**Background**

Synthesis laboratories purify two reaction mixtures at once, but have one fume hood place for the work. They need a pair of independent flash chromatography systems: each pumps solvent through a cartridge, watches the stream by ultraviolet light and collects fractions in test tubes. We expect to sell 300 pairs a year as a middle-priced instrument. Cost matters, but after reliability.

**Goals**

- Each system delivers 300 mL/min at up to 50 bar. Pressure ahead of the cartridge stays near 60 bar at most, even if the control fails.
- Both draw dichloromethane from bottles on the bench.
- Peaks of 80 mmol/L at 1000 L/(mol cm) stay on scale, from 254 to 365 nm.
- At least 130 fractions per system, with under 0.5 mL between the switching point and the tube.
- The pump can be serviced with everything in place.

**Constraints**

- Room for the pair, lines included and doors shut: 800 mm wide, 750 deep, 1000 high. Bottles stand outside it.
- No unit that must be lifted weighs over 15 kg. The fraction collector's top bears another 90 N.
- Stable when tilted 10 degrees (IEC 61010-1).
- Cartridges have Luer ends and are 15 to 65 mm across. Test tubes are 18 x 150 mm. The extraction hose is 60 mm.
- Mains 100 to 240 V, 200 W per system.
- Hexane, ethyl acetate, methanol, acetone and dichloromethane will be spilled. A spill of 300 mL/min must drain away and never reach the electrics.
- A door's free edge takes 40 N from a leaning hand.

The maker has machining, sheet-metal and assembly shops, and suppliers for mouldings, castings, extrusions, coatings, circuit boards and laboratory fittings.

---

**From the hood place to the layout**

1. **Loads.** 300 mL/min is 5 mL/s; at 50 bar that is 25 W of hydraulic power. A full collector holds 150 tubes x 25 mL x 1.33 g/mL = 5 kg of liquid, and 2.7 kg of glass. A lower collector therefore bears an upper one of 11 kg, its contents and 90 N more, about 280 N.

2. **Stacked modules.** A pump tower (200 x 200 x 410 mm) beside a collector (330 x 470 x 305) takes about 710 mm with the cartridge between them. Two systems side by side would need 1420 of the 800 allowed, so they stack. One cabinet per system would weigh 19 kg, over the lifting limit. Separate modules weigh about 8 and 11 kg, the lower tower nearly 9. Tower feet drop 2 mm into pockets in the lid below. On its own feet the stack would tip toward full cartridges at 5 degrees, so the lower tower has a foot plate of 107 x 300 mm screwed under each side. They widen the whole to 765 mm.

**Steady flow at 50 bar**

3. **Three plungers round one eccentric.** Two opposed plungers stop delivering twice a turn. Three at 120 degrees never fall below 87% of their peak, and one eccentric drives them all; three in a row would need three throws. Plungers of 10 mm with 4 mm stroke give 3 x 78.5 x 4 = 0.94 mL a turn, so 300 mL/min takes 318 rpm. A 3000 rpm brushless motor with 8:1 gearbox gives 375.

4. **Torque and bearings.** Each plunger pushes 5 N/mm² x 78.5 = 393 N. On a 2 mm throw that is 0.79 N m; with friction I estimate 1.3, against 2 rated. The 6002 bearing on the eccentric (about 5.6 kN) lasts (5600/393)³ = 2900 million turns, some 150,000 hours.

5. **Heads that come off.** Springs of 41 to 60 N return the plungers against some 28 N of drag and suction. Screwed seats keep spring and plunger in while a head is off. Heads are 316 steel; at 60 bar the 14.5 mm seal bore loads four M4 screws with 990 N together. A rinse behind each main seal keeps salts off the ceramic.

6. **Easy suction.** Dichloromethane boils readily under suction, so inlet tubes are 4.8 mm outside with 5/16-24 ports; pressure tubes are 3.2 mm. The upper tower is the hard case: I estimate that it uses 0.43 of the 0.54 bar available at 20 °C; at 25 °C only 0.43 is left.

7. **Two limits on pressure.** A comparator stops the motor at 55 bar without the controller, and a relief valve opens at 60.

**Solvent in front, electricity behind**

8. **A bulkhead splits the tower.** Pump, valves and tube joints stand in front of it, supply and pump board behind. The screen must be in front, so a guard covers its back. The plinth under the wet side is a tub with drain and leak sensor. The outlet stands on its own bracket and the lid on a support, so the front cover comes forward on slack leads once four screws and the outer outlet tube are undone, while the stack stands. The mains switch is at the back, so each front cover has a stop button, to the left below the screen. Its back stands among the solvent joints, so it is a sealed one with a moulded-in lead, which comes up to it from below, so that drips fall off first. Without the controller it drops a relay that feeds pump, valves and the collector's steppers and diverter; only a start at the screen pulls the relay in again. The exhaust fan runs on, for a spill is a likely reason to press stop.

**Seeing strong peaks**

9. **A 0.3 mm light path.** 80 mmol/L x 1000 x 0.03 cm = 2.4 AU, within the 3 AU that the electronics should read. A usual 1 mm path would give 8. The window retainers seat steel on steel, so tightening doesn't change the path.

10. **A vee for every cartridge.** A 120 degree vee and a rubber strap hold 15 to 65 mm; the largest touches 16.2 mm from the centre, inside the 17.1 mouth. The clamp slides on a 12 mm rod.

**Reaching 150 tubes**

11. **Move the nozzle, not the tubes.** A moving rack 330 long with 294 of travel needs 624 mm of depth, and shifts over 7 kg. A nozzle on two crossed slides covers 220 x 300 mm and stays inside 470. Its valve rides with it: 1 m of 1.6 mm tube behind a fixed valve would hold 2 mL, while the nozzle holds 0.03.

12. **Belts and rails.** Two belts pull the beam, one on each side, so it doesn't skew. Allowing 1.2 kg at 5 m/s², Y needs 6 N plus friction; its stepper gives 39. X moves under 0.4 kg and has 20 N. The 8 mm Y rails sag 0.14 mm under 6 N at mid-span (354 mm). The left rail guides; a fork floats on the right one, so they need no exact alignment.

13. **No vertical axis.** All tube mouths are level, 13 mm under the nozzle. A rack rises 9 mm over the tray's rim to come out, which leaves 4.

14. **Lines that roll.** Tubes and wires bend in two loops, at 11 diameters or more.

**Making 600 systems a year**

- Moulded: plinth, lid, bezel, collector base, band and roof in PBT-GF30; racks and exhaust spigot in polypropylene. ABS and polycarbonate craze in these solvents. Walls are drafted and mostly 2.5 to 3 mm.
- Laser-cut, and mostly bent: covers, chassis, walls, tray, foot plates and gantry frame, with press nuts where the sheet is too thin to tap.
- Turned or milled: pump, manifolds, cell, clamp and slide parts. The volume is small for casting dies, and the fits would need machining anyway.
- The door is clear PET, bent hot round both front corners.
- Bought: gear motor, steppers, belts, bearings, plungers, seals, check valves, solenoid valves, supply, screen, stop buttons, fans, tubes and fittings.

**Assembly and service**

1. Build the shaft in its bearings, then crankcase, crossheads, plungers, springs and seats. Heads take their seals on the bench.
2. Fit pump, valves, supply and board to the bulkhead, and that to chassis and plinth. Join and leak-test the tubes in the open.
3. Fit rear cover and lid, then the front cover with its screen and stop button; add detector and stand, and under the lower tower both foot plates.
4. Build the collector from base, tray and walls. Fit gantry, then belts, band and roof. The roof's four screws have wide holes for moulding scatter, so it is set flush by hand.
5. Press the hinge pins on the bench, and hang the door last.

**Check against the brief**

- 300 mL/min at 50 bar: met by calculation for the pump, with 15% of speed in hand for valve losses. The Luer joints at the cartridge have no stated pressure rating and are to be tested.
- 60 bar limit: the valve opens at 60; how far pressure rises above that at full flow is to be tested. Pressure tube is rated 69 bar. A cartridge's own lower limit depends on what the user sets, so a shield round it and its Luer joints must hold back a burst at the highest pressure that this test finds, and lead the solvent away.
- Dichloromethane from the bench: missed by estimate on the upper tower at 25 °C, and to be tested below that; the margin is small. Its suction tubes and solvent valves need wider bores.
- Peaks on scale: 2.4 AU; the electronics' 3 AU is to be tested. LEDs cover 254, 275, 325 and 365 nm.
- Fractions: met, 150 against 130.
- Volume after switching: the nozzle's share is 0.03 mL; the valve's is to be tested.
- Pump service in place: met for heads, seals and check valves; missed for crankcase, motor, solvent valves and wash pump, whose screws are behind the bulkhead. Crankcase and motor must draw out forward on one plate, screwed and sealed to the bulkhead from the front; valves and wash pump need front screws too, and every lead a plug within reach from the front.
- Room: met, about 765 x 650 x 880 mm with the foot plates, inside 800 x 750 x 1000.
- Lifting: met by estimate, 11 kg at most of the 15 allowed.
- 90 N on top: to be tested on the loaded roof.
- Tilt of 10 degrees: met by calculation, and to be tested. I estimate 11 for the bare tower stack, the price of a 200 mm footprint. Two full 65 mm cartridges, taken at 1.5 kg each, and two stands of 0.5 kg move the centre of gravity 2 x (1.5 x 203 + 0.5 x 150) / 19.7 = 39 mm toward them, some 400 mm up. The tower's own feet, 76 mm out, would then bear only 5 degrees. The foot plates' pads, 147 mm out, bear (147 - 39) / 400, which is 15 degrees; to front and back, at 140 mm, it is about 18. The upper tower can't tip off toward its cartridge first, for its stand plate comes to bear on the lower rod, 1 mm below. The shield's mass is still to be added. The collectors' feet, 141 mm out, bear 13 degrees even with all the weight at the top, 606 mm up.
- Cartridges, tubes and hose: met, with the vee above, 18.6 mm tube holes and a 60 mm spigot.
- Mains: the 24 V branches draw 7 A x 24 V = 168 W at most. At an assumed 88% efficiency that is about 190 W from the mains, so the 200 W limit is to be tested; the voltage range is met.
- Spills: to be tested, in the tower's tub and in the collector's tray, which should drain 750 mL/min. The tray has no leak sensor; only the tower has. Missed in the detector: through its 3 mm weep hole 300 mL/min needs some 70 mm of head, and the amplifier board starts 2 mm above the floor. It needs a wider drain, and a sealed wall between cell and board.
- Solvents: dichloromethane on PBT, on the PET door, on the painted covers and on the stop button's seals and lead is to be tested. Hexane swells the EPDM of strap and grommets, and acetone the NBR of feet, foot pads and rail buffers; all need another material.
- Door: the fixed hinge leaves bend at about 270 N/mm², before twist, against some 500 for 7075, under a downward push. Pushed past fully open, the door bears on the side wall 26 mm from its pins: 40 N x 331 / 26 = 510 N bends the two leaves at about 750, a miss. It needs a stop farther out. The pane's clamped joint is to be tested.
- Reliability: not shown beyond the eccentric's bearing. Plunger seals, check valves and crosshead feet need a life test at 50 bar.
- Cost: not costed; to be priced before release.

Trade-off I accept: the pump has no purge valve and primes only with its outlet open.

Not accepted: plain nuts behind the cartridge are rated 34 bar, so a blocked collector line could overload them before the 55 bar trip. A second relief valve, between cartridge and detector, must open to waste below the weakest rating there, yet stay shut at full flow; whether the diverter valve's rating leaves room for both is to be checked.

**Bursts, a blocked line and a pump screwed on from behind**

The model below still lacks the shield, the second relief valve and the front mounting of pump, valves and wash pump, with lead plugs within reach from the front. All three hold up release: two keep people from harm, and the third is a goal of the brief. The misses in suction, detector, rubber parts and door hold it up too.

design.py (build123d, millimetres) builds the pieces and their assembly, and ends with product, the parts list, where each made piece names the folder of its shop programs. Its other words: bodies: what moves as one, the first standing still; joins: how the copies of a body hold; joints: a tree, each at 0 in the pose drawn; stops: copies that meet at the end of a range; couples: gears, screws, belts and cables; followers: pushed along until they touch; springs: their two ends; cables: drawn only; order: each copy with the way it comes from, and how far; show: about six seconds of the product at work; carries: the load of its use; yearly: how many are made in a year; spec: the ratings, loads, sizes and flows of such a product; drives: what moves each axis; tools: tool points with their payload. Part 1 of 5:

FILE: design.py
"""Two modular flash chromatography systems: stacked pump towers with cartridge stands and UV detectors, and stacked fraction collectors."""

from functools import cache
from math import acos, atan2, cos, degrees, hypot, radians, sin, sqrt, tan

from build123d import *


SYSTEMS = 2
X, Y, Z = Vector(1, 0, 0), Vector(0, 1, 0), Vector(0, 0, 1)


def corners(x, y):
    return [(i * x, j * y) for i in (-1, 1) for j in (-1, 1)]


def polar(r, angle):
    return (r * cos(radians(angle)), r * sin(radians(angle)))


# ---- Shop standards
WALL, DRAFT, RIB, RIB_DRAFT, PIN_DRAFT = 3, 1, 2, 0.5, 0.7  # mouldings
ROOT_R, SHUT_OFF = WALL / 2, 3  # inside corners between walls; the lean of faces on which cavity and core meet
SHEET = 1.5  # bent at a radius of one thickness
SHEET_BREAK = 0.3  # brushed off the cut edges of large sheets
PITCH = {3: 0.5, 4: 0.7, 5: 0.8}
CLEAR = {3: 3.4, 4: 4.5, 5: 5.5}
CLINCH_HOLE = {3: 4.2, 4: 5.4}
SINK = 2.24  # ISO 10642 head, in diameters
PLAY = 0.04  # off the shaft in a running or slip fit
TIGHT, SEAT_TIGHT = 0.008, 0.015  # on a shaft under a bearing (k5), off its seat (N7); housings are warmed to take it
SQUEEZE = 0.3  # of a belt or strap under its clamp
MAGNET_D, MAGNET_T, SADDLE, SADDLE_BORE, SADDLE_Z = 6, 3, 12, 8, 6  # disc magnets; stick-on cable clips
P_BORE, P_WALL, P_WIDTH, P_REACH = 10, 1.2, 10, 11  # screwed P-clips
P_Z = P_BORE / 2 + P_WALL
FOOT_D, FOOT_H, FOOT_WELL, FOOT_PILOT, FOOT_PILOT_DEPTH = 16, 8, 5, 2.9, 13
INSERT_HOLE, INSERT_L = 5, 8  # M4 heat-set inserts
BUSH_HOLE, SMALL_BUSH_HOLE = 14, 6  # snap bushes for wires
GROMMET_HOLE, SOCKET_HOLE, STANDOFF_H, BOARD_T, BOARD_HOLE = 14, 12.2, 8, 1.6, 3.2
FAN, FAN_T, FAN_HOLES = 60, 15, corners(25, 25)
PORT_D, PORT_PITCH, PORT_PILOT, PORT_THREAD, PORT_DEPTH, PASSAGE = 6.35, 0.907, 5.5, 7, 9, 2  # 1/4-28 UNF flat-bottomed port
SUCTION_D, SUCTION_PITCH, SUCTION_PILOT, SUCTION_PASSAGE = 7.94, 1.058, 6.9, 3  # 5/16-24 UNF flat-bottomed port, as deep as the other
NUT_OUT = 11  # a tube nut stands so far out of its port
TUBING, SUCTION_TUBING, WASH_TUBING = 3.2, 4.8, 4  # 1/8 inch for 1/4-28 UNF; 3/16 inch for 5/16-24 UNF; soft tube on barbs
FINE_D, FINE_PITCH = 12, 1  # M12 x 1

# ---- Pump tower
TOWER, TOWER_R, TOWER_H = 200, 30, 410
STEP, STEP_R, STEP_TOP, PLINTH_TOP = 180, 20, 18, 35
TOWER_FEET, FOOT_POCKET_D, FOOT_POCKET = corners(76, 76), 15.5, 2
STACK = TOWER_H - FOOT_POCKET
DAM_Y, DUCT_X, DUCT_Z, DUCT_HOLE, SUCTION_X, WASH_X = 7, 36, 28, 8, 28, 17  # drip tub and duct
SUMP_W, SUMP_WALL, SUMP_Z, SUMP_D, SUMP_HOSE, BARB_L = 20, 4.5, 13.5, 7, 10, 20  # the tub's drain
SUMP_Y = TOWER / 2 - WALL + SUMP_WALL
LEAK_Y, LEAK_SCREW, LEAK_Z, LEAK_D = -45, (0, -60), 26, 16
SHELL_TOP, SHELL_WINDOW, REAR_WINDOW, GUTTER = TOWER_H - WALL, (70, 110), (108, 50, 390), (104, 32, 10)  # windows and gutter
SEAM_Y, SEAM_GAP, LAP, LAP_SCREW, LAP_Z = 15, 0.4, 28, 6, (70, 370)  # where front and rear cover meet
GUARD, GUARD_T, GUARD_FOOT = (100, 124, 15), 1, 17
SHELL_SCREWS = [(x, z) for x in (-61, 61) for z in (70, 220, 370)]
INSIDE = TOWER / 2 - SHEET
FLOOR_TOP, FRAME_TOP, FLANGE = PLINTH_TOP + SHEET, 400, 24  # chassis
LID_SCREWS = [(x, y) for x in (-45, 45) for y in (14, 86)]
WELL_D, WELL_FLOOR = 9, 2.5
LID_GAP, LID_RIB_Y = 1, -68  # over the front cover; the rib that lies on the lid's support
SUPPORT, SUPPORT_T, SUPPORT_SCREWS = (152, 76, 48), 2, [(x, z) for x in (-62, 62) for z in (360, 388)]
BEZEL_W, BEZEL_H, BEZEL_T, BEZEL_R, BEZEL_WALL = 140, 190, 10, 6, 2.5
BEZEL_Z = TOWER_H - BEZEL_H / 2
BEZEL_SCREWS = [(x, y) for x in (-60, 60) for y in (-80, 0, 80)]
SCREEN_W, SCREEN_H, STRIP_W, OUTLET_Z = 88, 156, 72, 62
BUTTON_SPOT, BUTTON_D, BUTTON_BACK, BUTTON_NUT = (-53, 190), 16, 20, (20, 3)  # stop button, M16 x 1
UNION_D, UNION_HEAD, UNION_L, UNION_FLATS, UNION_FLATS_L = 15, 12, 25, 13, 5
UNION_FLANGE, UNION_FLANGE_T = 21, 2  # behind the strip
OUTLET_Y, OUTLET_BRACKET, OUTLET_T, OUTLET_SCREWS = 1 - INSIDE, (52, 42, 24), 2, [(-20, -81), (20, -81)]
BULKHEAD_SCREWS, BAFFLE_Y = [(-86, 14), (86, 14)], 5
SUPPLY_Z, SUPPLY_SIZE, SUPPLY_SCREWS = 225, (104, 62, 40), corners(44, 22)
PUMP_BOARD_Z, PUMP_BOARD, BOARD_INSET = 330, (120, 90), 5
WIRE_GROMMET, BOND_GROMMET, EARTH_STUDS, SHELL_STUD, REAR_STUD = (72, 270), (-72, 270), [(46, 305), (-46, 305)], (0, 388), (50, 340)
VALVE_X, VALVE_Z, VALVE_SIZE, VALVE_SCREWS, COIL_D, COIL_L = 70, 232, (32, 30, 22), [(-13, 0), (13, 0)], 19, 22
WASH_PUMP_Z, WASH_PUMP_SIZE, WASH_PUMP_SCREWS, WASH_MOTOR, WASH_PUMP_BARB_X = 70, (36, 32, 16), [(-14, 0), (14, 0)], (20, 42), 8
SOCKET_SPOTS, VENT_Z, MAINS_Z, TOWER_FAN_Z = [(-4, 205), (-34, 205)], 238, 275, 345  # rear wall
DETECTOR_SOCKET_D = 8  # M8 x 1, so that it can't take the collector's M12 plug
MAINS_CUTOUT, MAINS_SCREW = (48, 28), 31

# ---- Radial pump: z runs forward from the bulkhead along the shaft
PUMP_Z, CYLINDERS, THROW, PLUNGER_D, PLUNGER_L = 135, (90, 210, 330), 2, 10, 55
FLOW_WAYS = (1, 1, -1)  # clockwise or against it, so that both lower heads deliver upward and clear their air
RINSE_ORDER = (1, 0, 2)  # the seal wash passes the heads in series
CASE_L, CASE_R, CYLINDER_Z, CHAMBER_D, PILOT_DEPTH, SHOULDER_D = 46, 55, 28, 42, 3, 29
REAR_BEARING, RING_BEARING, FRONT_BEARING = (17, 35, 10), (15, 32, 9), (8, 22, 7)  # 6003, 6002, 608
REAR_BEARING_Z, FRONT_BEARING_Z, END_FLOAT = 6, 41, 0.3
RING_Z = CYLINDER_Z - RING_BEARING[2] / 2
SHAFT_START, COLLAR_D, COLLAR_END, RING_SHOULDER_D, ECCENTRIC_END, NECK_D = 5, 22.5, 22, 18, 35, 10
CLIP_D, CLIP_W = 14.3, 1.1  # DIN 471 groove for a 15 mm shaft
DRIVE_D, DRIVE_DEPTH, KEY_W, KEY_TO, KEY_L = 10, 15, 3, 6.4, 12  # DIN 6885 keyway
PILOT_D, GEARBOX_SCREWS = 38.1, corners(47.14 / 2, 47.14 / 2)  # NEMA 23 face
PILOT_BORE = PILOT_D + PLAY
CASE_SCREWS = [polar(43, a) for a in CYLINDERS]
COVER_D, COVER_T, COVER_SCREWS = 64, 6, [polar(27, a + 60) for a in CYLINDERS]
BUSH_D, BUSH_OUT, BUSH_L, BUSH_R = 20, 23, 15, 24
CROSSHEAD_L, CUP_D, CUP_FLOOR, FERRULE_D, FERRULE_T = 26, 16.5, 4.5, 15.5, 3.5
SPRING_FOOT = CUP_FLOOR + FERRULE_T
SPRING_D, SPRING_WIRE, SPRING_FREE, SPRING_COILS, WIPER_T = 15.5, 1.6, 30, 5, 1.5
SEAT_THREAD_D, SEAT_THREAD, SEAT_NECK, SEAT_T, SEAT_BORE = 25, 3, 4.5, 7, 11  # M25 x 1
SEAT_HEAD_D, SEAT_CHAMFER, SEAT_SLOT, SEAT_SKIRT, SEAT_TAP = 26.5, 1.2, (3, 1.5), 3, 9
BREATHER_D, BREATHER_R, BREATHER_SIDE = 2.5, (40.5, 51), 8  # the spring pocket's vent and the weep behind the wash seal
WASH_SPIGOT, WASH_D, WASH_T, WASH_BORE, WASH_PORT, WASH_LAND, LAND_BORE = 3, 27, 8, 12, 5, 1.5, 10.4
O_RING_CORD, GLAND_D, GLAND_DEPTH, WASH_BARB_L, WASH_SHANK, WASH_SOCKET = 1.5, 29.4, 2, 9, 7, (3.2, 3)
SEAL_D, SEAL_T, BACKUP_T, SEAL_LEAD = 14.5, 4, 2, 0.5
SEAL_LEAD_L = SEAL_LEAD / tan(radians(30))
HEAD_W, HEAD_H, HEAD_SCREWS, HEAD_THREAD, BORE_D, BORE_DEPTH, VALVE_H = 36, 31, corners(13, 13), 15.5, 10.5, 23, 21.5
VALVE_POCKET, VALVE_THREAD, CAPSULE_D, CAPSULE_L = 9, 7, 8, 10
HOLDER_AF, HOLDER_L, HOLDER_THREAD, HOLDER_NECK, HOLDER_BORE, RELIEF_D = 14, 19, 6, 8, 7, 10.5
MANIFOLD_AF, MANIFOLD_T, INLET_MANIFOLD_T, MANIFOLD_PORTS, MANIFOLD_SCREWS = 36, 11, 13, range(0, 360, 60), [(0, -15.5), (0, 15.5)]
FEED_ANGLES, RETURN_ANGLE, RELIEF_ANGLE, DELIVERY_ANGLE, SENSOR_ANGLE, RELIEF_L = (180, 0), 60, 120, 240, 300, 32
SUCTION_ANGLES = [angle for angle in MANIFOLD_PORTS if angle != RETURN_ANGLE]
INDEX_ANGLE, GREASE_ANGLES, GREASE_THREAD = 270, (30, 150), 8  # nipple, relief
CASE_SIDE = CASE_R * cos(radians(60)) + HEAD_W / 2 * sin(radians(60))
LIFT = [THROW * sin(radians(a)) for a in CYLINDERS]  # the eccentric points up
SPRING_SEAT = CASE_R - WASH_SPIGOT - SEAT_T
SEAT_SHOULDER = SPRING_SEAT + SEAT_NECK
SPRING_FITTED = [round(SPRING_SEAT - WIPER_T - RING_BEARING[1] / 2 - SPRING_FOOT - lift, 1) for lift in LIFT]

# ---- Cartridge stand
STAND_FROM, STAND_TO, STAND_W, STAND_T, STAND_R, STAND_SCREWS = 50, 157, 90, 5, 8, [(72, -30), (72, 30)]
STAND_BOSSES = [(side * x, y) for x, y in STAND_SCREWS for side in (-1, 1)]  # the stand goes on either side
STAND_MID, FOOT_PLATE_L, PAD_D, PAD_STEM, PAD_SPOTS = (STAND_FROM + STAND_TO) / 2, 300, 12, 5, corners(147, 140)  # foot plates of the lower tower
CHASSIS_SCREWS = [spot for spot in TOWER_FEET + STAND_BOSSES if spot[1] > DAM_Y]
ROD_X, ROD_D, ROD_L, ROD_THREAD = 145, 12, TOWER_H - FOOT_H, 13
CLAMP_Z, CLAMP_H, CLAMP_R, CLAMP_REACH, CLAMP_L, CLAMP_FACE, CLAMP_BACK, VEE = 310, 25, 16, 58, 102, 8, 28, 120
SLEEVE_D, COLLAR_OUT, COLLAR_H, KNOB_ANGLE, KNOB_D, KNOB_L = 18, 28, 8, 225, 16, 16
STRAP_W, STRAP_T, STRAP_END, STRAP_TAIL = 22, 2, 120, 90
STRAP_FACE = CLAMP_FACE - STRAP_T + SQUEEZE
ANCHOR_X, ANCHOR = 25, (12, 28, 4)
BUCKLE_X, BUCKLE_W, BUCKLE_BAR, BUCKLE_SIDE, BUCKLE_BACK, BUCKLE_LIFT, DIMPLE_D, DIMPLE = 94, 15, 4, 3, 8, 2, 5.2, 1.5
CARTRIDGE_D, CARTRIDGE_Z, CARTRIDGE_L, CAP_D, CAP_H = 31, 250, 143, 38, 14

# ---- UV detector: z runs back from the tower's rear wall
DETECTOR_Z, DETECTOR, DETECTOR_R, DETECTOR_WALL, DETECTOR_FLOOR = 110, (100, 70, 35), 5, 3, 6
DETECTOR_H = DETECTOR[2] - SHEET
DETECTOR_MOUNTS, DETECTOR_SCREWS, DETECTOR_POST = [(-44, -29), (44, 29)], [(-44, 29), (44, -29)], 10
CELL_X, CELL, BEAM_Z, CELL_SCREWS = 28, (18, 40, 16), 18, [(-5.5, -8.5), (5.5, 8.5)]
WINDOW_D, WINDOW_T, ROD_WINDOW_D, LIGHT_PATH, CELL_WEB, APERTURE, CELL_PASSAGE = 7, 2, 3, 0.3, 2.4, 5, 1.2
CELL_RING_CORD, CELL_RING_GAP = 1, 0.8
RETAINER_D, RETAINER_THREAD, EXTENSION_D, EXTENSION_L = 10, 5.5, 9, 22
RETAINER_NOSE, RETAINER_STOP, RETAINER_FLOOR, RETAINER_SLOT = 8.6, 2, 1, 1.5
RETAINER_L, RETAINER_RECESS = (CELL[0] - CELL_WEB) / 2, CELL_RING_GAP + WINDOW_T
OPTIC_FROM, OPTIC_TO, OPTIC_W, OPTIC_H, MIXER_D, MIXER_FROM = -27, 17, 24, 24, 14, -21
LED_D, LED_SPOTS, REFERENCE_X = 4.8, corners(3, 3), -15
AMPLIFIER_X, AMPLIFIER, AMPLIFIER_SCREWS, SPACER_H = -20, (34, 60), [(0, -26), (0, 26)], 4
GLAND_Z, WEEP_D, WEEP_AT = 23, 3, (14, 8)

# ---- Fraction collector
WIDE, DEEP, HIGH, CORNER_R = 330, 470, 305, 25
COLLECTOR_AT = (440, (TOWER - DEEP) / 2)  # the backs of tower and collector are in line
SKIRT_Z, DECK, BAND_Z, ROOF_Z, RIM, ROOF_DIP, STEP_IN = 19, 40, 254, 285, 10, 4, 11
ROOF_HOLE, BAND_BOSS, ROOF_WASHER = 4.5, 10, (7, 3.2, 0.5)  # wide holes under washers take up the mouldings' shrinkage over 516 mm
GROOVES, GROOVE_PITCH, GROOVE_W, GROOVE_DEPTH = 15, 18.5, 1.5, 0.6
ROOF_SCREWS, ROOF_SEAT, COLLECTOR_FEET, FOOT_SEAT = corners(138, 218), 5, corners(141, 200), (17, 13)
TRAY_W, TRAY_Z, TRAY_H, TRAY_T, TRAY_BACK, CORNER_GAP = 260, 27, 10, 1, 155.5, 0.2
TRAY_STUDS, STUD_RECESS = [(-90, 100), (90, 100)], 1
DRAIN_Y, DRAIN_SLOT, DRAIN_D, DRAIN_BORE, DRAIN_L, DRAIN_FALL, DRAIN_BAY = 142, (7, 14), 10, 8, 26, 30, (16, 20)
SIDE_X, SIDE_T, POST_X, POST_Y, BACK_Y, BACK_R, BACK_X = 160, 2, 138, -210, 230, 20, 118
FRAME_T = 3
SIDE_TOP = BAND_Z - FRAME_T
SIDE_SCREWS = [(142.5, -120), (142.5, 120)]
FRAME_SCREWS = [(x, y) for x in (-149.5, 149.5) for y in (-120, 0, 120)]
PANEL_SCREWS = [(x, z) for x in (-128, 128) for z in (60, 145, 230)]
PARTITION_Y, PARTITION_W, SHELF_Z, PARTITION_SCREWS = 157, 314, 218, [(-90, 170), (90, 170)]
SHELF_SCREWS, SHELF_GROMMETS, TUBE_GROMMET = [(-80, 229), (80, 229)], [(112, 203), (50, 212), (142, 195)], (50, 232)
EXHAUST_Z, EXHAUST, SPIGOT_D, SPIGOT_L, SPIGOT_FLANGE = 141, (6, 38), 60, 75, 66  # for a 60 mm hose
MOTION_BOARD_AT, MOTION_BOARD, LINK_AT = (-95, 125), (100, 80), (-80, 70)
DOOR_T, DOOR_Z, DOOR_TOP, DOOR_END = 3, 41, 250, -192
GRIP_X, GRIP_END, GRIP_Z, GRIP_H, GRIP_T = 85, -205, 93, 102, 2
HINGE_AT, KNUCKLE_R, HINGE_Z, HINGE_H, LEAF_H, LEAF_T, PIN_D, POST_SCREW_X = (-166, -184), 4.5, (56, 237), 18, 22, 3, 3, 149
PIN_L, PIN_GRIP, PIN_TIGHT = 24, 9, 0.01
LEAVES = [HINGE_Z[0] + HINGE_H / 2, HINGE_Z[1] - HINGE_H / 2 - LEAF_H - 0.3]
LEAF_SCREW_Y, LEAF_SCREW_PITCH, PANE_HOLE, DOOR_STRIP = -202, 11, 4, (15, 20)
LEAF_SCREWS = [(LEAF_SCREW_Y, (LEAF_H + side * LEAF_SCREW_PITCH) / 2) for side in (-1, 1)]
CATCH_Z, CATCH_D, CATCH_L, KEEPER_T, REED_Z = 145, 12, 14, 8, 157

# ---- Racks
RACK_W, RACK_L, RACK_H, RACK_R, RACK_WALL, RACK_X, RACK_Y = 112, 330, 68, 14, 3, 60.5, -12
ARCH_W, ARCH_H, RACK_FLOOR, SEAT_D, CELL_RIB_H = 75, 18, 28, 12, 12
TOP_H, TOP_IN, TOP_T = 14, 1.5, 2.5
TUBE_D, TUBE_L, TUBE_PITCH, TUBE_COLUMNS, TUBE_ROWS, TUBE_HOLE = 18, 150, 21, 5, 15, 18.6
RACK_POSTS, POST_D, POST_BORE, POST_H, POST_HOLE = corners(1.5 * TUBE_PITCH, 5.5 * TUBE_PITCH), 11, 7.4, 71, 3.2
TOP_BOSS_D, TOP_PILOT = 6.5, 2.3
GUIDE_SECTION, GUIDE_L, STOP_L, STOP_X, STOP_GAP = (8, 4), 280, 16, 107, 1
RACK_Z = TRAY_Z + TRAY_T
TUBE_SPOTS = [((i - (TUBE_COLUMNS - 1) / 2) * TUBE_PITCH, (j - (TUBE_ROWS - 1) / 2) * TUBE_PITCH) for j in range(TUBE_ROWS) for i in range(TUBE_COLUMNS)]

# ---- Gantry; y of the beam's pieces counts from the nozzle; all but the carriage plate
TRAVEL_X, TRAVEL_Y = 220, 300
NOZZLE_Y = RACK_Y - TRAVEL_Y / 2  # parked at the front, between the racks
FRAME_INSET, FRAME_WINDOW, FRAME_HOLES = 2, (143, -182, 190), SHELF_GROMMETS[:2]
RAIL_D, BUFFER_T, Y_RAIL_X, Y_RAIL_Z = 8, 2, 152, 284
BLOCK_W, BLOCK_L, BLOCK_H, BLOCK_BORE, BLOCK_SCREWS = 16, 22, 37, 10, [(-4, 17), (4, 17)]
SLIDER_FROM, SLIDER_L, SLIDER_H, SLIDER_BUSH, SLIDER_SCREWS = -14, 50, 24, (10, 12), (-12, 12)
FORK_GAP, FORK_FLOAT = 8.1, 1
BLOCK_Y = (NOZZLE_Y + SLIDER_FROM - BUFFER_T, NOZZLE_Y + SLIDER_FROM + SLIDER_L + TRAVEL_Y + BUFFER_T)
Y_RAIL_L = BLOCK_Y[1] - BLOCK_Y[0] + 2 * BLOCK_BORE
BEAM_TOP, BEAM_T, BEAM_BACK, BEAM_EAR = 268, 4, 46.5, 60
X_RAIL_Y, X_RAIL_Z = (2, 20), 254.5
CARRIAGE_W, CARRIAGE_FROM, CARRIAGE_TO, CARRIAGE_H = 40, -14, 28, 18
HANGER_X = TRAVEL_X / 2 + CARRIAGE_W / 2 + BUFFER_T
HANGER_T, HANGER_H, HANGER_BORE, HANGER_SCREWS = 10, 19, 7, (-9, 11)
HANGER_SETBACK = 1  # the carriage plate passes in front of the hangers
X_RAIL_L = 2 * (HANGER_X + HANGER_BORE)
STEPPER, STEPPER_PILOT, STEPPER_SCREWS, STEPPER_SHAFT = 42, 22, corners(15.5, 15.5), 5  # NEMA 17 face
TEETH, BELT_PITCH, PULLEY_D, BELT_W, BELT_T, PULLEY_MID, PULLEY_L, IDLER_OUT = 20, 2, 12.2, 6, 1.4, 4.5, 14.5, 9.5
SHAFT_FLAT, FLAT_L = 2, 16  # from the axis
BELT_R = PULLEY_D / 2 + BELT_T
X_MOTOR_X, X_IDLER_X, X_BELT_Y = 122, -128, 39
ROOF_RIB_X = X_MOTOR_X - STEPPER / 2 - 4  # the roof's cross ribs end beside the X motor's path
Y_MOTOR_Y, Y_IDLER_Y, Y_BELT_X, Y_BELT_Z = 209, -196, 93, BEAM_TOP + BELT_R
MOUNT_X, MOUNT_T, MOUNT_SCREWS, PILLOW_W, CROSS_BEARING = 82, 8, (-8, 8), 26, (5, 16, 5)  # 625
CROSS_FROM, CROSS_L, Y_MOTOR_L, X_MOTOR_L = -18, 117, 40, 28
BRACKET_T, BRACKET_W, BRACKET_H, BRACKET_FOOT, BRACKET_SCREWS, TENSION_SLOT = 2, 24, 30, 22, [(15, -6), (15, 6)], 9
BELT_CLAMP, BELT_CLAMP_SCREW, X_CLAMP_X, Y_CLAMP_Y = (12, 18, 4.5), 6, -3, 15
RAIL_BORES, CARRIAGE_TAP = (8.1, 8.2), 8.5
FACE_W, FACE_Z, FACE_TOP, FACE_SCREW_X, FACE_SLOT, FACE_SLOT_Z = 52, 223, 262, 14, (37, 2), 244.5
DIVERTER_Z, DIVERTER, DIVERTER_FOOT, DIVERTER_STEP = 234, (42, 28, 22), (12, 5), 1
DIVERTER_PORTS, DIVERTER_LEAD = [(9, -4, 6), (9, 6, 6)], (9, 12.4, 4)
NOZZLE_D, NOZZLE_GRIP, NOZZLE_TIP_D, NOZZLE_OUT, NOZZLE_BORE = 9, 3, 3.2, 6, 1.6
HOME_SIZE, HOME_SCREWS = (8, 20, 6.5), [(0, -6.5), (0, 6.5)]
X_MAGNET, Y_MAGNET = (0, -8), (Y_RAIL_X, SLIDER_FROM + SLIDER_L / 2)
X_HOME_AT, Y_HOME_AT = (TRAVEL_X / 2, X_MAGNET[1]), (Y_MAGNET[0], NOZZLE_Y + Y_MAGNET[1])
LOOP_X, LOOP_Y, LOOP_Z, LOOP_FOOT, LOOP_SCREW = (-21, 48), (-212, 191.5), 273, 16, 8.5
LOOP_REAR_X, LOOP_NECK = (-7, 26), 170
LOOP_CLIP, BEAM_CLIPS, RISER, RISER_NOTCH, WALL_CLIPS = (-12, 140), [(68, -7), (68, 38)], (68, 54), 12, [(60, 232), (-100, 232)]
TROUGH_X, TROUGH_Y, TROUGH_Z, TROUGH_WALL, TROUGH_LIP, TROUGH_CLIP = (-140, 12), (17, 83.5), 234, 11, 9, (3, 77)
TROUGH_TAB_X, TROUGH_TAB, TROUGH_SCREWS, TROUGH_BEND = (18, 58), 15, [(26, 40), (50, 40)], -57
TROUGH_RUNS = (80, 76.6, 73.6)  # y of inlet tube, waste tube and the diverter's lead along the trough's wall

# ---- Plugs on the boards, from each board's middle
PUMP_PLUGS = {"supply": (-42, -37), "motor": (-22, -37), "encoder": (3, -37), "valve A": (27, -37), "valve B": (40, -37), "leak": (54, 0), "wash": (54, -16), "stop": (54, 16),
              "fan": (-42, 38), "pressure": (-28, 38), "index": (-12, 38), "screen": (5, 38), "collector": (23, 38), "detector": (41, 38)}
MOTION_PLUGS = {"link": (-31, -33), "fan": (-13, -33), "diverter": (0, -33), "door": (13, -33), "Y home": (29, -33),
                "X motor": (-26, 33), "Y motor": (0, 33), "X home": (26, 33)}
AMPLIFIER_PLUGS = {"link": (-3, 17), "LEDs": (11, 0), "photodiodes": (0, -17)}


def board_holes(size):
    return corners(size[0] / 2 - BOARD_INSET, size[1] / 2 - BOARD_INSET)


# ======== Features that several pieces use ========

def level(z, way=1):
    return Plane((0, 0, z), X, Z * way)


def front(y):
    """A sketch plane at y that faces the viewer, with x to the right and z up."""
    return Plane.XZ.offset(-y)


def slab(w, d, r, z0, z1, draft=0, at=((0, 0),), wall=0, mode=Mode.ADD):
    """A rounded rectangle, or a ring of that wall, drawn at z0 and leaning in by draft on its way to z1."""
    with BuildSketch(Plane.XY.offset(z0)) as plan:
        with Locations(*at):
            RectangleRounded(w, d, r) if r else Rectangle(w, d)
            if wall:
                RectangleRounded(w - 2 * wall, d - 2 * wall, r - wall, mode=Mode.SUBTRACT)
    faces = [face if z1 > z0 else -face for face in plan.sketch.faces()]
    for face in faces:
        extrude(face, amount=abs(z1 - z0), taper=draft, mode=mode)


def bosses(d, spots, z0, z1, draft=0, mode=Mode.ADD):
    """Round posts, d across at z0."""
    slim = d / 2 - abs(z1 - z0) * tan(radians(draft))
    with Locations(*[Plane((x, y, z0), X, Z if z1 > z0 else -Z) for x, y in spots]):
        if draft:
            Cone(d / 2, slim, abs(z1 - z0), align=(Align.CENTER, Align.CENTER, Align.MIN), mode=mode)
        else:
            Cylinder(d / 2, abs(z1 - z0), align=(Align.CENTER, Align.CENTER, Align.MIN), mode=mode)


def brick(x0, x1, y0, y1, z0, z1, mode=Mode.ADD):
    with Locations(((x0 + x1) / 2, (y0 + y1) / 2, (z0 + z1) / 2)):
        Box(abs(x1 - x0), abs(y1 - y0), abs(z1 - z0), mode=mode)


def holes(d, depth, mouths, way):
    """Holes that start at the mouths and run along way."""
    with Locations(*[Plane(Vector(mouth), z_dir=way) for mouth in mouths]):
        Cylinder(d / 2, depth, align=(Align.CENTER, Align.CENTER, Align.MIN), mode=Mode.SUBTRACT)


def tap_drill_depth(size, depth):
    return depth + 3 * PITCH[size]


def tapped(size, depth, mouths, way):
    holes(size, depth, mouths, way)
    holes(size - PITCH[size], tap_drill_depth(size, depth), mouths, way)


def sunk(size, depth, mouths, way):
    """Clearance holes, countersunk for ISO 10642."""
    holes(CLEAR[size], depth, mouths, way)
    with Locations(*[Plane(Vector(mouth), z_dir=way) for mouth in mouths]):
        Cone(SINK * size / 2, size / 2, (SINK - 1) * size / 2, align=(Align.CENTER, Align.CENTER, Align.MIN), mode=Mode.SUBTRACT)


def port(mouth, way, passage, bore=PASSAGE, d=PORT_D, pilot=PORT_PILOT):
    """A flat-bottomed port, 1/4-28 UNF unless given, and the passage behind it."""
    holes(d, PORT_THREAD, [mouth], way)
    holes(pilot, PORT_DEPTH, [mouth], way)
    holes(bore, passage, [mouth], way)


def suction_port(mouth, way, passage):
    port(mouth, way, passage, SUCTION_PASSAGE, SUCTION_D, SUCTION_PILOT)


def on(z, spots):
    return [(x, y, z) for x, y in spots]


def facing(y, spots):
    return [(x, y, z) for x, z in spots]


def turned(*profile, mode=Mode.ADD):
    """A body of revolution about z, from (diameter, z) corners."""
    with BuildSketch(Plane.XZ) as half:
        Polygon(*[(d / 2, z) for d, z in profile], align=None)
    revolve(half.sketch, Axis.Z, mode=mode)


def ring(outer, inner, z0, z1):
    turned((inner, z0), (outer, z0), (outer, z1), (inner, z1))


def hexagon(across, z0, z1, rotation=0, mode=Mode.ADD):
    with BuildSketch(Plane.XY.offset(z0)) as plan:
        RegularPolygon(across / 2, 6, major_radius=False, rotation=rotation)
    extrude(plan.sketch, amount=z1 - z0, mode=mode)


def flange(root, out, up, length, leg, t=SHEET):
    """A right-angled bend and its leg. root: the middle of the flat's edge, on the outer face; leg: from that face."""
    with BuildSketch(Plane(Vector(root), out, out.cross(up))) as section:
        with BuildLine():
            RadiusArc((0, 0), (2 * t, 2 * t), -2 * t)
            Polyline((2 * t, 2 * t), (2 * t, leg), (t, leg), (t, 2 * t))
            RadiusArc((t, 2 * t), (0, t), t)
            Line((0, t), (0, 0))
        make_face()
    extrude(section.sketch, amount=length / 2, both=True)


def edges_at(piece, z):
    """The edges that lie flat at that height."""
    return piece.edges().filter_by(lambda edge: all(abs(edge.position_at(u).Z - z) < 0.01 for u in (0, 0.5, 1)))


def break_edges(sheet, t=SHEET, above=0):
    """Chamfers the outline and the openings of a sheet on both faces, from a height up; round holes stay square."""
    rims = [face for face in sheet.faces() if face.center().Z > above and 2 * face.area < t * face.outer_wire().length]
    chamfer([edge for face in rims for edge in face.edges() if abs(edge.length - t) > 0.01 and not edge.is_closed], SHEET_BREAK)


def cutouts(plane, w, h, r, spots, depth=10):
    with BuildSketch(plane) as plan:
        with Locations(*spots):
            RectangleRounded(w, h, r)
    extrude(plan.sketch, amount=depth, both=True, mode=Mode.SUBTRACT)


# ======== Pump tower ========

def make_plinth(drilled=True):
    """In front of the dam it is the drip tub of the wet side. A duct under the chassis takes tubes, vapour and leaks out at the back."""
    floor, ledge, rib_at = FOOT_H + WALL, STEP_TOP + WALL, STAND_SCREWS[1][1]
    with BuildPart() as plinth:
        slab(TOWER, TOWER, TOWER_R, PLINTH_TOP, STEP_TOP, DRAFT)
        fillet(plinth.edges().group_by(Axis.Z)[0], WALL)
        slab(STEP, STEP, STEP_R, STEP_TOP, FOOT_H, DRAFT)
        fillet(plinth.edges().group_by(Axis.Z)[0], WALL)
        fillet(plinth.faces().filter_by(Plane.XY).sort_by(Axis.Z)[1].inner_wires()[0].edges(), ROOT_R)
        slab(SUMP_W, SUMP_W, 0, PLINTH_TOP, FOOT_H, DRAFT, [(0, SUMP_Y - SUMP_W / 2)])
        slab(TOWER - 2 * WALL, TOWER - 2 * WALL, TOWER_R - WALL, PLINTH_TOP, ledge, DRAFT, mode=Mode.SUBTRACT)
        slab(STEP - 2 * WALL, STEP - 2 * WALL, STEP_R - WALL, ledge, floor, DRAFT, mode=Mode.SUBTRACT)
        fillet(edges_at(plinth, ledge), ROOT_R)
        for size, thick, z0, z1 in ((STEP, WALL, floor, ledge), (TOWER, RIB + 0.2, ledge, PLINTH_TOP)):
            reach = (size - WALL) / 2
            dam_l, duct_l = reach - DUCT_X + thick / 2, reach - DAM_Y + thick / 2
            slab(dam_l, thick, 0, z0, z1, RIB_DRAFT, [(side * (reach - dam_l / 2), DAM_Y) for side in (-1, 1)])
            slab(thick, duct_l, 0, z0, z1, RIB_DRAFT, [(side * DUCT_X, reach - duct_l / 2) for side in (-1, 1)])
        fillet(edges_at(plinth, floor), ROOT_R)
        slab(SUMP_W - 2 * WALL, SUMP_W, 0, PLINTH_TOP, floor, DRAFT, [(0, SUMP_Y - SUMP_WALL - SUMP_W / 2)], mode=Mode.SUBTRACT)
        tie = (STEP - WALL) / 2 - STAND_SCREWS[0][0]
        slab(tie, RIB, 0, floor, STEP_TOP, RIB_DRAFT, corners(STAND_SCREWS[0][0] + tie / 2, rib_at))
        slab(RIB, STEP / 2 - WALL / 2 - rib_at, 0, floor, STEP_TOP, RIB_DRAFT, [(side * DUCT_X, (WALL / 2 - STEP / 2 - rib_at) / 2) for side in (-1, 1)])
        for d, spots, low_top in ((8, TOWER_FEET, ledge + WALL), (2 * INSERT_HOLE, STAND_BOSSES, ledge)):
            bosses(d, [spot for spot in spots if spot in CHASSIS_SCREWS], floor, PLINTH_TOP, DRAFT)
            bosses(d, [spot for spot in spots if spot not in CHASSIS_SCREWS], floor, low_top, DRAFT)
        for spots, top in ((OUTLET_SCREWS, PLINTH_TOP), ([LEAK_SCREW], LEAK_Z)):
            bosses(8, spots, floor, top, DRAFT)
        for spots, z, way in ((TOWER_FEET, FOOT_H, 1), (CHASSIS_SCREWS + OUTLET_SCREWS, PLINTH_TOP, -1), ([LEAK_SCREW], LEAK_Z, -1)):
            bosses(FOOT_PILOT, spots, z, z + way * FOOT_PILOT_DEPTH, PIN_DRAFT, Mode.SUBTRACT)
        bosses(4.5, OUTLET_SCREWS, FOOT_H, PLINTH_TOP - FOOT_PILOT_DEPTH - RIB, PIN_DRAFT, Mode.SUBTRACT)
        holes(INSERT_HOLE, INSERT_L + 2, on(FOOT_H, STAND_BOSSES), Z)
        if drilled:
            holes(DUCT_HOLE, 2 * WALL, duct_holes(), -Y)
            holes(SUMP_D, SUMP_WALL + 4, [(0, SUMP_Y, SUMP_Z)], -Y)
    return plinth.part


def duct_holes():
    return [(side * x, TOWER / 2, DUCT_Z) for x in (WASH_X, SUCTION_X) for side in (-1, 1)]


def make_chassis(brushed=True):
    """Floor and rear wall of the dry side in one sheet."""
    floor, wall_w, bend = 2 * INSIDE - 0.6, 134, 2 * SHEET
    with BuildPart() as chassis:
        slab(floor, floor, TOWER_R - SHEET, PLINTH_TOP, FLOOR_TOP)
        brick(-TOWER, TOWER, bend, INSIDE - bend, 0, TOWER_H, Mode.INTERSECT)
        flange((0, INSIDE - bend, PLINTH_TOP), Y, Z, wall_w, FRAME_TOP - bend - PLINTH_TOP)
        flange((0, INSIDE, FRAME_TOP - bend), Z, -Y, wall_w, FLANGE)
        holes(4, SHEET, on(FLOOR_TOP, CHASSIS_SCREWS), -Z)
        holes(CLINCH_HOLE[4], SHEET, on(FLOOR_TOP, BULKHEAD_SCREWS), -Z)
        holes(CLINCH_HOLE[4], SHEET, on(FRAME_TOP, LID_SCREWS[1::2]), -Z)
        for d, spots in (
            (CLINCH_HOLE[3], [*SHELL_SCREWS, (-MAINS_SCREW, MAINS_Z), (MAINS_SCREW, MAINS_Z), *[(-x, DETECTOR_Z + y) for x, y in DETECTOR_MOUNTS]]),
            (CLINCH_HOLE[4], [(x, TOWER_FAN_Z + y) for x, y in FAN_HOLES]),
            (DETECTOR_SOCKET_D + 0.2, SOCKET_SPOTS[:1]),
            (SOCKET_HOLE, SOCKET_SPOTS[1:]),
            (4, EARTH_STUDS),
        ):
            holes(d, SHEET, facing(INSIDE, spots), -Y)
        cutouts(front(INSIDE), *MAINS_CUTOUT, 1, [(0, MAINS_Z)], SHEET)
        with BuildSketch(front(INSIDE)):
            with Locations((0, VENT_Z)), GridLocations(8, 0, 11, 1):
                SlotOverall(26, 4, rotation=90)
            for row in range(-3, 4):
                with Locations((0, TOWER_FAN_Z + 7 * row)):
                    SlotOverall(2 * round(sqrt(27**2 - (7 * row) ** 2)), 4.5)
        extrude(amount=SHEET, mode=Mode.SUBTRACT)
        if brushed:
            break_edges(chassis, above=FLOOR_TOP)
    return chassis.part


def lap_screws(way):
    """Mouths on the tower's sides: way is -1 for the front cover and 1 for the rear one."""
    return [(side * TOWER / 2, SEAM_Y + way * LAP_SCREW, z) for side in (-1, 1) for z in LAP_Z]


def make_bulkhead():
    """Carries pump and valves, and closes the wet front off from the electrics: its flanges meet floor, covers and lid."""
    bend, valves = 2 * SHEET, [(side * VALVE_X, 0) for side in (-1, 1)]
    web, low, high = INSIDE - bend, FLOOR_TOP + bend, FRAME_TOP - bend
    with BuildPart() as bulkhead:
        brick(-web, web, 0, SHEET, low, high)
        flange((0, 0, low), -Z, Y, 2 * (web - SHEET), FLANGE)
        flange((0, 0, high), Z, Y, 2 * (web - SHEET), FLANGE)
        for side in (-1, 1):
            flange((side * web, 0, (low + high) / 2), X * side, Y, high - low - 2 * SHEET, LAP)
        holes(CLEAR[4], SHEET, on(FLOOR_TOP, BULKHEAD_SCREWS), Z)
        holes(CLINCH_HOLE[4], SHEET, on(FRAME_TOP, LID_SCREWS[::2]), -Z)
        holes(CLINCH_HOLE[3], TOWER, lap_screws(-1)[:2] + lap_screws(1)[:2], X)
        for d, z, spots in (
            (PILOT_D + 0.5, PUMP_Z, [(0, 0)]),
            (CLEAR[4], PUMP_Z, GEARBOX_SCREWS + CASE_SCREWS),
            (COIL_D + 0.5, VALVE_Z, valves),
            (CLEAR[3], VALVE_Z, [(x + u, v) for x, _ in valves for u, v in VALVE_SCREWS]),
            (WASH_MOTOR[0] + 0.5, WASH_PUMP_Z, [(0, 0)]),
            (CLEAR[3], WASH_PUMP_Z, WASH_PUMP_SCREWS),
            (GROMMET_HOLE, 0, [WIRE_GROMMET, BOND_GROMMET]),
            (CLINCH_HOLE[3], 0, SUPPORT_SCREWS),
            (CLEAR[3], SUPPLY_Z, SUPPLY_SCREWS),
            (CLINCH_HOLE[3], PUMP_BOARD_Z, board_holes(PUMP_BOARD)),
        ):
            holes(d, SHEET, [(x, 0, z + y) for x, y in spots], Y)
    return bulkhead.part


def make_lid_support():
    """Its wings carry the lid under the front feet of the tower above, so that the front cover bears nothing."""
    (w, reach, h), t = SUPPORT, SUPPORT_T
    web = w / 2 - 2 * t
    with BuildPart() as support:
        brick(-web, web, -t, 0, FRAME_TOP - h, FRAME_TOP)
        for side in (-1, 1):
            flange((side * web, 0, FRAME_TOP - h / 2), X * side, -Y, h, reach, t)
        holes(CLEAR[3], t, facing(0, SUPPORT_SCREWS), -Y)
    return support.part


def half_shell(way, top=SHELL_TOP):
    slab(TOWER, TOWER, TOWER_R, PLINTH_TOP, top, wall=SHEET)
    brick(-TOWER, TOWER, SEAM_Y + way * SEAM_GAP / 2, way * TOWER, 0, TOWER_H, Mode.INTERSECT)
    holes(CLEAR[3] + 0.4, TOWER, lap_screws(way)[:2], X)


def make_shell(brushed=True):
    """The front cover. With four screws out it draws off forward, clear of the outlet, and bares the whole wet side; lid and stack stay on."""
    with BuildPart() as shell:
        half_shell(-1, SHELL_TOP - LID_GAP)
        cutouts(front(-TOWER / 2), *SHELL_WINDOW, 4, [(0, BEZEL_Z)])
        holes(2.5, SHEET, [(x, -TOWER / 2, BEZEL_Z + y) for x, y in BEZEL_SCREWS], Y)
        holes(UNION_FLANGE + 2, SHEET, [(0, -TOWER / 2, OUTLET_Z)], Y)
        holes(4, SHEET, facing(-TOWER / 2, [SHELL_STUD]), Y)
        holes(BUTTON_D + 0.2, SHEET, facing(-TOWER / 2, [BUTTON_SPOT]), Y)
        if brushed:
            break_edges(shell)
    return shell.part


def make_rear_cover(brushed=True):
    """Its gutter leads drips from above sideways, past fan and mains inlet."""
    (w, low, high), (gutter_w, reach, lip), bend = REAR_WINDOW, GUTTER, 2 * SHEET
    root = high - 2
    with BuildPart() as cover:
        half_shell(1)
        cutouts(front(TOWER / 2), w, high - low, 0.8, [(0, (low + high) / 2)])
        brick(-gutter_w / 2, gutter_w / 2, INSIDE, TOWER / 2, root, high)
        flange((0, INSIDE, root), -Z, Y, gutter_w, reach)
        flange((0, INSIDE + reach, root - bend), Y, Z, gutter_w, lip)
        holes(CLEAR[3] + 0.4, SHEET, facing(INSIDE, SHELL_SCREWS), Y)
        holes(4, SHEET, [(-TOWER / 2, *REAR_STUD)], X)
        if brushed:
            break_edges(cover)
    return cover.part


def make_screen_guard():
    """Keeps spray from the pump off the back of the touchscreen; the lead comes in at the top."""
    (w, h, depth), t = GUARD, GUARD_T
    bend, back = 2 * t, depth - INSIDE
    with BuildPart() as guard:
        brick(bend - w / 2, w / 2 - bend, back - t, back, BEZEL_Z + bend - h / 2, BEZEL_Z + h / 2)
        flange((0, back, BEZEL_Z + bend - h / 2), -Z, -Y, w - 2 * bend - t, depth - SEAM_GAP, t)
        for side in (-1, 1):
            flange((side * (w / 2 - bend), back, BEZEL_Z + bend), X * side, -Y, h - 2 * bend, depth - bend, t)
            flange((side * (w / 2 - t), bend - INSIDE, BEZEL_Z + bend), -Y, X * side, h - 2 * bend, GUARD_FOOT, t)
        holes(2.5, t, [(x, -INSIDE, BEZEL_Z) for x, y in BEZEL_SCREWS if y == 0], Y)
    return guard.part


def make_outlet_bracket():
    """Holds the outlet on the plinth, so that the pressure line stays joined while the cover is off."""
    (w, h, foot), t = OUTLET_BRACKET, OUTLET_T
    with BuildPart() as bracket:
        brick(-w / 2, w / 2, OUTLET_Y + 2 * t, OUTLET_Y + foot, PLINTH_TOP, PLINTH_TOP + t)
        flange((0, OUTLET_Y + 2 * t, PLINTH_TOP), -Y, Z, w, h, t)
        holes(4, t, on(PLINTH_TOP, OUTLET_SCREWS), Z)
        holes(SOCKET_HOLE, t, [(0, OUTLET_Y, OUTLET_Z)], Y)
    return bracket.part


def make_lid():
    skirt = 2 * INSIDE - 0.5
    with BuildPart() as lid:
        slab(TOWER, TOWER, TOWER_R, SHELL_TOP, TOWER_H, DRAFT)
        fillet(lid.edges().group_by(Axis.Z)[-1], 1)
        slab(skirt, skirt, TOWER_R - SHEET, SHELL_TOP, FRAME_TOP + 1, DRAFT, wall=RIB)
        slab(skirt - RIB, RIB, 0, SHELL_TOP, FRAME_TOP + 2, DRAFT, [(0, y) for y in (-20, 68)])
        slab(RIB, skirt - RIB, 0, SHELL_TOP, FRAME_TOP + 2, DRAFT, [(x, 0) for x in (-68, 0, 68)])
        slab(skirt - RIB, RIB, 0, SHELL_TOP, FRAME_TOP, DRAFT, [(0, BAFFLE_Y), (0, LID_RIB_Y)])  # seat on the bulkhead and on the support
        bosses(FOOT_POCKET_D + 2 * WALL, TOWER_FEET, SHELL_TOP, SHELL_TOP - FOOT_POCKET, DRAFT)
        bosses(FOOT_POCKET_D, TOWER_FEET, TOWER_H, STACK, 5, Mode.SUBTRACT)
        bosses(WELL_D + 2 * RIB, LID_SCREWS, SHELL_TOP, FRAME_TOP, DRAFT)
        bosses(WELL_D, LID_SCREWS, TOWER_H, FRAME_TOP + WELL_FLOOR, DRAFT, Mode.SUBTRACT)
        holes(CLEAR[4], WELL_FLOOR, on(FRAME_TOP, LID_SCREWS), Z)
    return lid.part


def make_bezel():
    """The screen's frame and the strip under it; z runs forward from the shell, from the screen's middle."""
    strip_l, inner = BEZEL_Z - BEZEL_H / 2 - PLINTH_TOP + 1, BEZEL_T - BEZEL_WALL
    with BuildPart() as bezel:
        slab(BEZEL_W, BEZEL_H, BEZEL_R, 0, BEZEL_T, DRAFT)
        fillet(bezel.edges().group_by(Axis.Z)[-1], 1.5)
        slab(STRIP_W, strip_l, 0, 0, BEZEL_WALL, DRAFT, [(0, PLINTH_TOP - BEZEL_Z + strip_l / 2)])
        slab(BEZEL_W - 2 * BEZEL_WALL, BEZEL_H - 2 * BEZEL_WALL, BEZEL_R - BEZEL_WALL, 0, inner, DRAFT, mode=Mode.SUBTRACT)
        fillet(edges_at(bezel, inner), BEZEL_WALL / 2)
        slab(SCREEN_W, SCREEN_H, 1, inner, BEZEL_T, mode=Mode.SUBTRACT)
        bosses(5, BEZEL_SCREWS, inner, 0, DRAFT)
        holes(1.7, 7, on(0, BEZEL_SCREWS), Z)
        holes(UNION_D + 1, BEZEL_WALL, [(0, OUTLET_Z - BEZEL_Z, 0)], Z)
    return bezel.part


def make_outlet_union():
    """z = 0 is the bracket's face."""
    end = UNION_HEAD - UNION_L
    with BuildPart() as union:
        turned((0, end), (FINE_D - 1.4, end), (FINE_D, end + 0.7), (FINE_D, -2), (RELIEF_D, -2), (RELIEF_D, 0), (UNION_FLANGE, 0), (UNION_FLANGE, UNION_FLANGE_T), (UNION_D, UNION_FLANGE_T),
               (UNION_D, UNION_HEAD - 0.5), (UNION_D - 1, UNION_HEAD), (0, UNION_HEAD))
        for side in (-1, 1):
            brick(side * UNION_FLATS / 2, side * UNION_D, -UNION_D, UNION_D, UNION_HEAD - UNION_FLATS_L, UNION_HEAD, Mode.SUBTRACT)
        port((0, 0, UNION_HEAD), -Z, UNION_L)
        port((0, 0, end), Z, UNION_L)
    return union.part


def make_board(size, spots):
    with BuildPart() as board:
        slab(*size, 2, 0, BOARD_T)
        holes(BOARD_HOLE, BOARD_T, on(0, spots), Z)
    return board.part


def make_pump_board():
    return make_board(PUMP_BOARD, board_holes(PUMP_BOARD))


# ======== Radial three-piston pump: 3 x 10 mm x 4 mm gives 0.94 mL a turn, 300 mL/min at 320 of the drive's 375 rpm ========

def radial(angle, r, z=CYLINDER_Z):
    """A place on a ray from the shaft: z points outward, x clockwise round the shaft."""
    return Location(Plane((*polar(r, angle), z), (*polar(1, angle - 90), 0), (*polar(1, angle), 0)))


def crankcase_outline():
    return [(radial(a, CASE_R, 0) * Pos(side * HEAD_W / 2, 0)).position for a in CYLINDERS for side in (1, -1)]


def breathers():
    """On the crankcase's front, each on the low side of its cylinder."""
    return [(radial(a, r, CASE_L) * Pos(-way * BREATHER_SIDE, 0)).position for a, way in zip(CYLINDERS, FLOW_WAYS) for r in BREATHER_R]

def make_crankcase():
    """Packed with NLGI 2 EP grease through its nipple until the relief fitting spills, for the crossheads' feet slide on the eccentric's ring.
    Each spring pocket breathes through a vent, and what passes a wash seal drips from a weep hole into the tub."""
    with BuildPart() as case:
        with BuildSketch():
            Polygon(*[(p.X, p.Y) for p in crankcase_outline()], align=None)
        extrude(amount=CASE_L)
        seat_top, mouth = REAR_BEARING_Z + REAR_BEARING[2], REAR_BEARING[1] - SEAT_TIGHT
        turned((0, 0), (PILOT_BORE + 0.8, 0), (PILOT_BORE, 0.4), (PILOT_BORE, PILOT_DEPTH), (SHOULDER_D, PILOT_DEPTH), (SHOULDER_D, REAR_BEARING_Z), (mouth, REAR_BEARING_Z), (mouth, seat_top - 0.4), (mouth + 0.8, seat_top),
               (CHAMBER_D, seat_top), (CHAMBER_D, CASE_L - 0.4), (CHAMBER_D + 0.8, CASE_L), (0, CASE_L), mode=Mode.SUBTRACT)
        for angle in CYLINDERS:
            face, inward = radial(angle, CASE_R), -Vector(polar(1, angle))
            for d, r in ((WASH_D, SEAT_SHOULDER), (SEAT_THREAD_D, SEAT_SHOULDER - SEAT_TAP), (SEAT_THREAD_D - FINE_PITCH, BUSH_R + BUSH_L), (BUSH_OUT, BUSH_R), (BUSH_D + 1, 15)):
                holes(d, CASE_R - r, [face.position], inward)
            tapped(4, HEAD_THREAD, [(face * Pos(spot)).position for spot in HEAD_SCREWS], inward)
        holes(5, CASE_SIDE - 15, [radial(INDEX_ANGLE, CASE_SIDE).position], -Vector(polar(1, INDEX_ANGLE)))  # M5 x 0.5
        holes(BREATHER_D, CASE_L - CYLINDER_Z, breathers(), -Z)
        for angle in GREASE_ANGLES:
            for d, depth in ((6, GREASE_THREAD), (6 - FINE_PITCH, CASE_SIDE - 15)):  # M6 x 1
                holes(d, depth, [radial(angle, CASE_SIDE).position], -Vector(polar(1, angle)))
        tapped(4, 10, on(0, GEARBOX_SCREWS + CASE_SCREWS), Z)
        tapped(4, 8, on(CASE_L, COVER_SCREWS), -Z)
    return case.part


def make_bearing_cover():
    """Its seat is deeper than the bearing, so that the screws put no end load on the balls."""
    spigot, top, seat, width = CHAMBER_D - PLAY, CASE_L + COVER_T, FRONT_BEARING[1] - SEAT_TIGHT, FRONT_BEARING[2] + END_FLOAT
    start, relief = FRONT_BEARING_Z, FRONT_BEARING[1] - 4
    with BuildPart() as cover:
        turned((0, start + width + 1), (relief, start + width + 1), (relief, start + width), (seat, start + width), (seat, start + 0.4), (seat + 0.8, start), (spigot - 1, start), (spigot, start + 0.5),
               (spigot, CASE_L), (COVER_D, CASE_L), (COVER_D, top - 0.5), (COVER_D - 1, top), (0, top))
        holes(CLEAR[4], COVER_T, on(top, COVER_SCREWS), -Z)
        holes(3, top - start, on(top, MANIFOLD_SCREWS), -Z)
    return cover.part


def make_eccentric_shaft():
    rear, seat, journal = REAR_BEARING[0] + TIGHT, RING_BEARING[0] + TIGHT, FRONT_BEARING[0] + TIGHT
    collar, end, groove = REAR_BEARING_Z + REAR_BEARING[2], FRONT_BEARING_Z + FRONT_BEARING[2], RING_Z + RING_BEARING[2]
    with BuildPart() as shaft:
        turned((0, SHAFT_START), (rear - 1, SHAFT_START), (rear, SHAFT_START + 0.5), (rear, collar), (COLLAR_D, collar), (COLLAR_D, COLLAR_END), (NECK_D, COLLAR_END),
               (NECK_D, FRONT_BEARING_Z), (journal, FRONT_BEARING_Z), (journal, end - 0.5), (journal - 1, end), (0, end))
        for d, z0, z1 in ((RING_SHOULDER_D, COLLAR_END, RING_Z), (seat, RING_Z, groove), (CLIP_D, groove, groove + CLIP_W), (seat, groove + CLIP_W, ECCENTRIC_END)):
            bosses(d, [(0, THROW)], z0, z1)
        holes(DRIVE_D, DRIVE_DEPTH, [(0, 0, SHAFT_START)], Z)
        brick(0, KEY_TO, -KEY_W / 2, KEY_W / 2, SHAFT_START, SHAFT_START + KEY_L, Mode.SUBTRACT)
    return shaft.part


def make_crosshead():
    """The spring holds the plunger's ferrule on the cup's floor, where it floats 0.5 a side and lines itself up in the seals."""
    d = BUSH_D - PLAY
    with BuildPart() as crosshead:
        turned((0, 0), (d - 1, 0), (d, 0.5), (d, CROSSHEAD_L - 0.5), (d - 1, CROSSHEAD_L), (0, CROSSHEAD_L))
        holes(CUP_D, CROSSHEAD_L, [(0, 0, CUP_FLOOR)], Z)
    return crosshead.part


def make_spring(fitted):
    """4.8 N/mm: 41 to 60 N against some 28 N of seal drag and suction."""
    with BuildPart() as spring:
        ring(SPRING_D, SPRING_D - 2 * SPRING_WIRE, 0, fitted)
    return spring.part


def make_return_spring():
    return make_spring(SPRING_FITTED[1])


def make_top_return_spring():
    return make_spring(SPRING_FITTED[0])


def make_spring_seat():
    """Screwed into the crankcase down to its shoulder, it keeps spring and plunger in while the head is off, and it backs the wash seal.
    Its slot takes a tube key, and leads what passes that seal round the chamfer to the weep hole."""
    d, neck, (slot_w, slot_depth) = SEAT_THREAD_D, SEAT_THREAD_D - 1.5 * FINE_PITCH, SEAT_SLOT
    with BuildPart() as seat:
        turned((SEAT_BORE, -SEAT_SKIRT), (d - 1.4, -SEAT_SKIRT), (d, 0.7 - SEAT_SKIRT), (d, SEAT_THREAD), (neck, SEAT_THREAD), (neck, SEAT_NECK), (SEAT_HEAD_D, SEAT_NECK),
               (SEAT_HEAD_D, SEAT_T - SEAT_CHAMFER), (SEAT_HEAD_D - 2 * SEAT_CHAMFER, SEAT_T), (SEAT_BORE, SEAT_T))
        holes(BUSH_D + 1, SEAT_SKIRT, [(0, 0, 0)], -Z)  # the crosshead runs into the skirt
        brick(-WASH_D, WASH_D, -slot_w / 2, slot_w / 2, SEAT_T - slot_depth, SEAT_T, Mode.SUBTRACT)
    return seat.part


def make_wash_ring():
    """Centres the head on the crankcase and holds the wash seal; its land bears the backup ring. z = 0 is the crankcase's face.
    The barbs' shanks enter its two sockets: they clock it, keep it in the head, and send the whole rinse round the plunger."""
    rim, start, land, seat = WASH_D - PLAY, -WASH_SPIGOT, WASH_T - WASH_LAND, SEAL_T - WASH_SPIGOT
    with BuildPart() as wash:
        turned((SEAL_D, start + SEAL_LEAD_L), (SEAL_D + 2 * SEAL_LEAD, start), (rim - 0.8, start), (rim, start + 0.4), (rim, WASH_T - 0.4), (rim - 0.8, WASH_T), (LAND_BORE, WASH_T),
               (LAND_BORE, land), (WASH_BORE, land), (WASH_BORE, seat), (SEAL_D, seat))
        for side in (-1, 1):
            for d, depth in (WASH_SOCKET, (PASSAGE, WASH_D / 2)):
                holes(d, depth, [(side * WASH_D / 2, 0, WASH_PORT)], -X * side)
    return wash.part


def make_pump_head():
    """0.32 mL stay in it at the top of a 0.31 mL stroke, so it primes itself while the outlet is open. It takes its seals on the bench, and the plunger enters them from the heel."""
    with BuildPart() as head:
        slab(HEAD_W, HEAD_W, 3, 0, HEAD_H)
        for d, depth in ((GLAND_D, GLAND_DEPTH), (WASH_D, WASH_T), (SEAL_D, WASH_T + BACKUP_T + SEAL_T), (BORE_D, BORE_DEPTH)):
            holes(d, depth, [(0, 0, 0)], Z)
        turned((0, WASH_T), (SEAL_D + 2 * SEAL_LEAD, WASH_T), (SEAL_D, WASH_T + SEAL_LEAD_L), (0, WASH_T + SEAL_LEAD_L), mode=Mode.SUBTRACT)
        holes(CLEAR[4], HEAD_H, on(0, HEAD_SCREWS), Z)
        for side in (-1, 1):
            for d, depth in ((FINE_D, VALVE_THREAD), (FINE_D - FINE_PITCH, VALVE_POCKET), (PASSAGE, HEAD_W / 2)):
                holes(d, depth, [(side * HEAD_W / 2, 0, VALVE_H)], -X * side)
        holes(3, HEAD_W, [(-HEAD_W / 2, 0, WASH_PORT)], X)  # M3, for the barbs of the seal wash
    return head.part


def make_holder(its_port):
    with BuildPart() as holder:
        turned((0, 0), (FINE_D - 1.4, 0), (FINE_D, 0.7), (FINE_D, HOLDER_THREAD), (RELIEF_D, HOLDER_THREAD), (RELIEF_D, HOLDER_NECK), (0, HOLDER_NECK))
        hexagon(HOLDER_AF, HOLDER_NECK, HOLDER_L)
        holes(CAPSULE_D + 0.1, HOLDER_BORE, [(0, 0, 0)], Z)
        its_port((0, 0, HOLDER_L), -Z, HOLDER_L)
    return holder.part


def make_valve_holder():
    return make_holder(port)


def make_inlet_holder():
    return make_holder(suction_port)


def make_hub(t, suction_angles):
    with BuildPart() as manifold:
        hexagon(MANIFOLD_AF, -t / 2, t / 2, 30)
        for angle in MANIFOLD_PORTS:
            its_port = suction_port if angle in suction_angles else port
            its_port(polar(MANIFOLD_AF / 2, angle), -Vector(polar(1, angle)), MANIFOLD_AF / 2)
        holes(CLEAR[3], t, on(t / 2, MANIFOLD_SCREWS), -Z)
    return manifold.part


def make_manifold():
    return make_hub(MANIFOLD_T, [])


def make_inlet_manifold():
    """All its ports but the relief valve's return take the wide suction tube."""
    return make_hub(INLET_MANIFOLD_T, SUCTION_ANGLES)
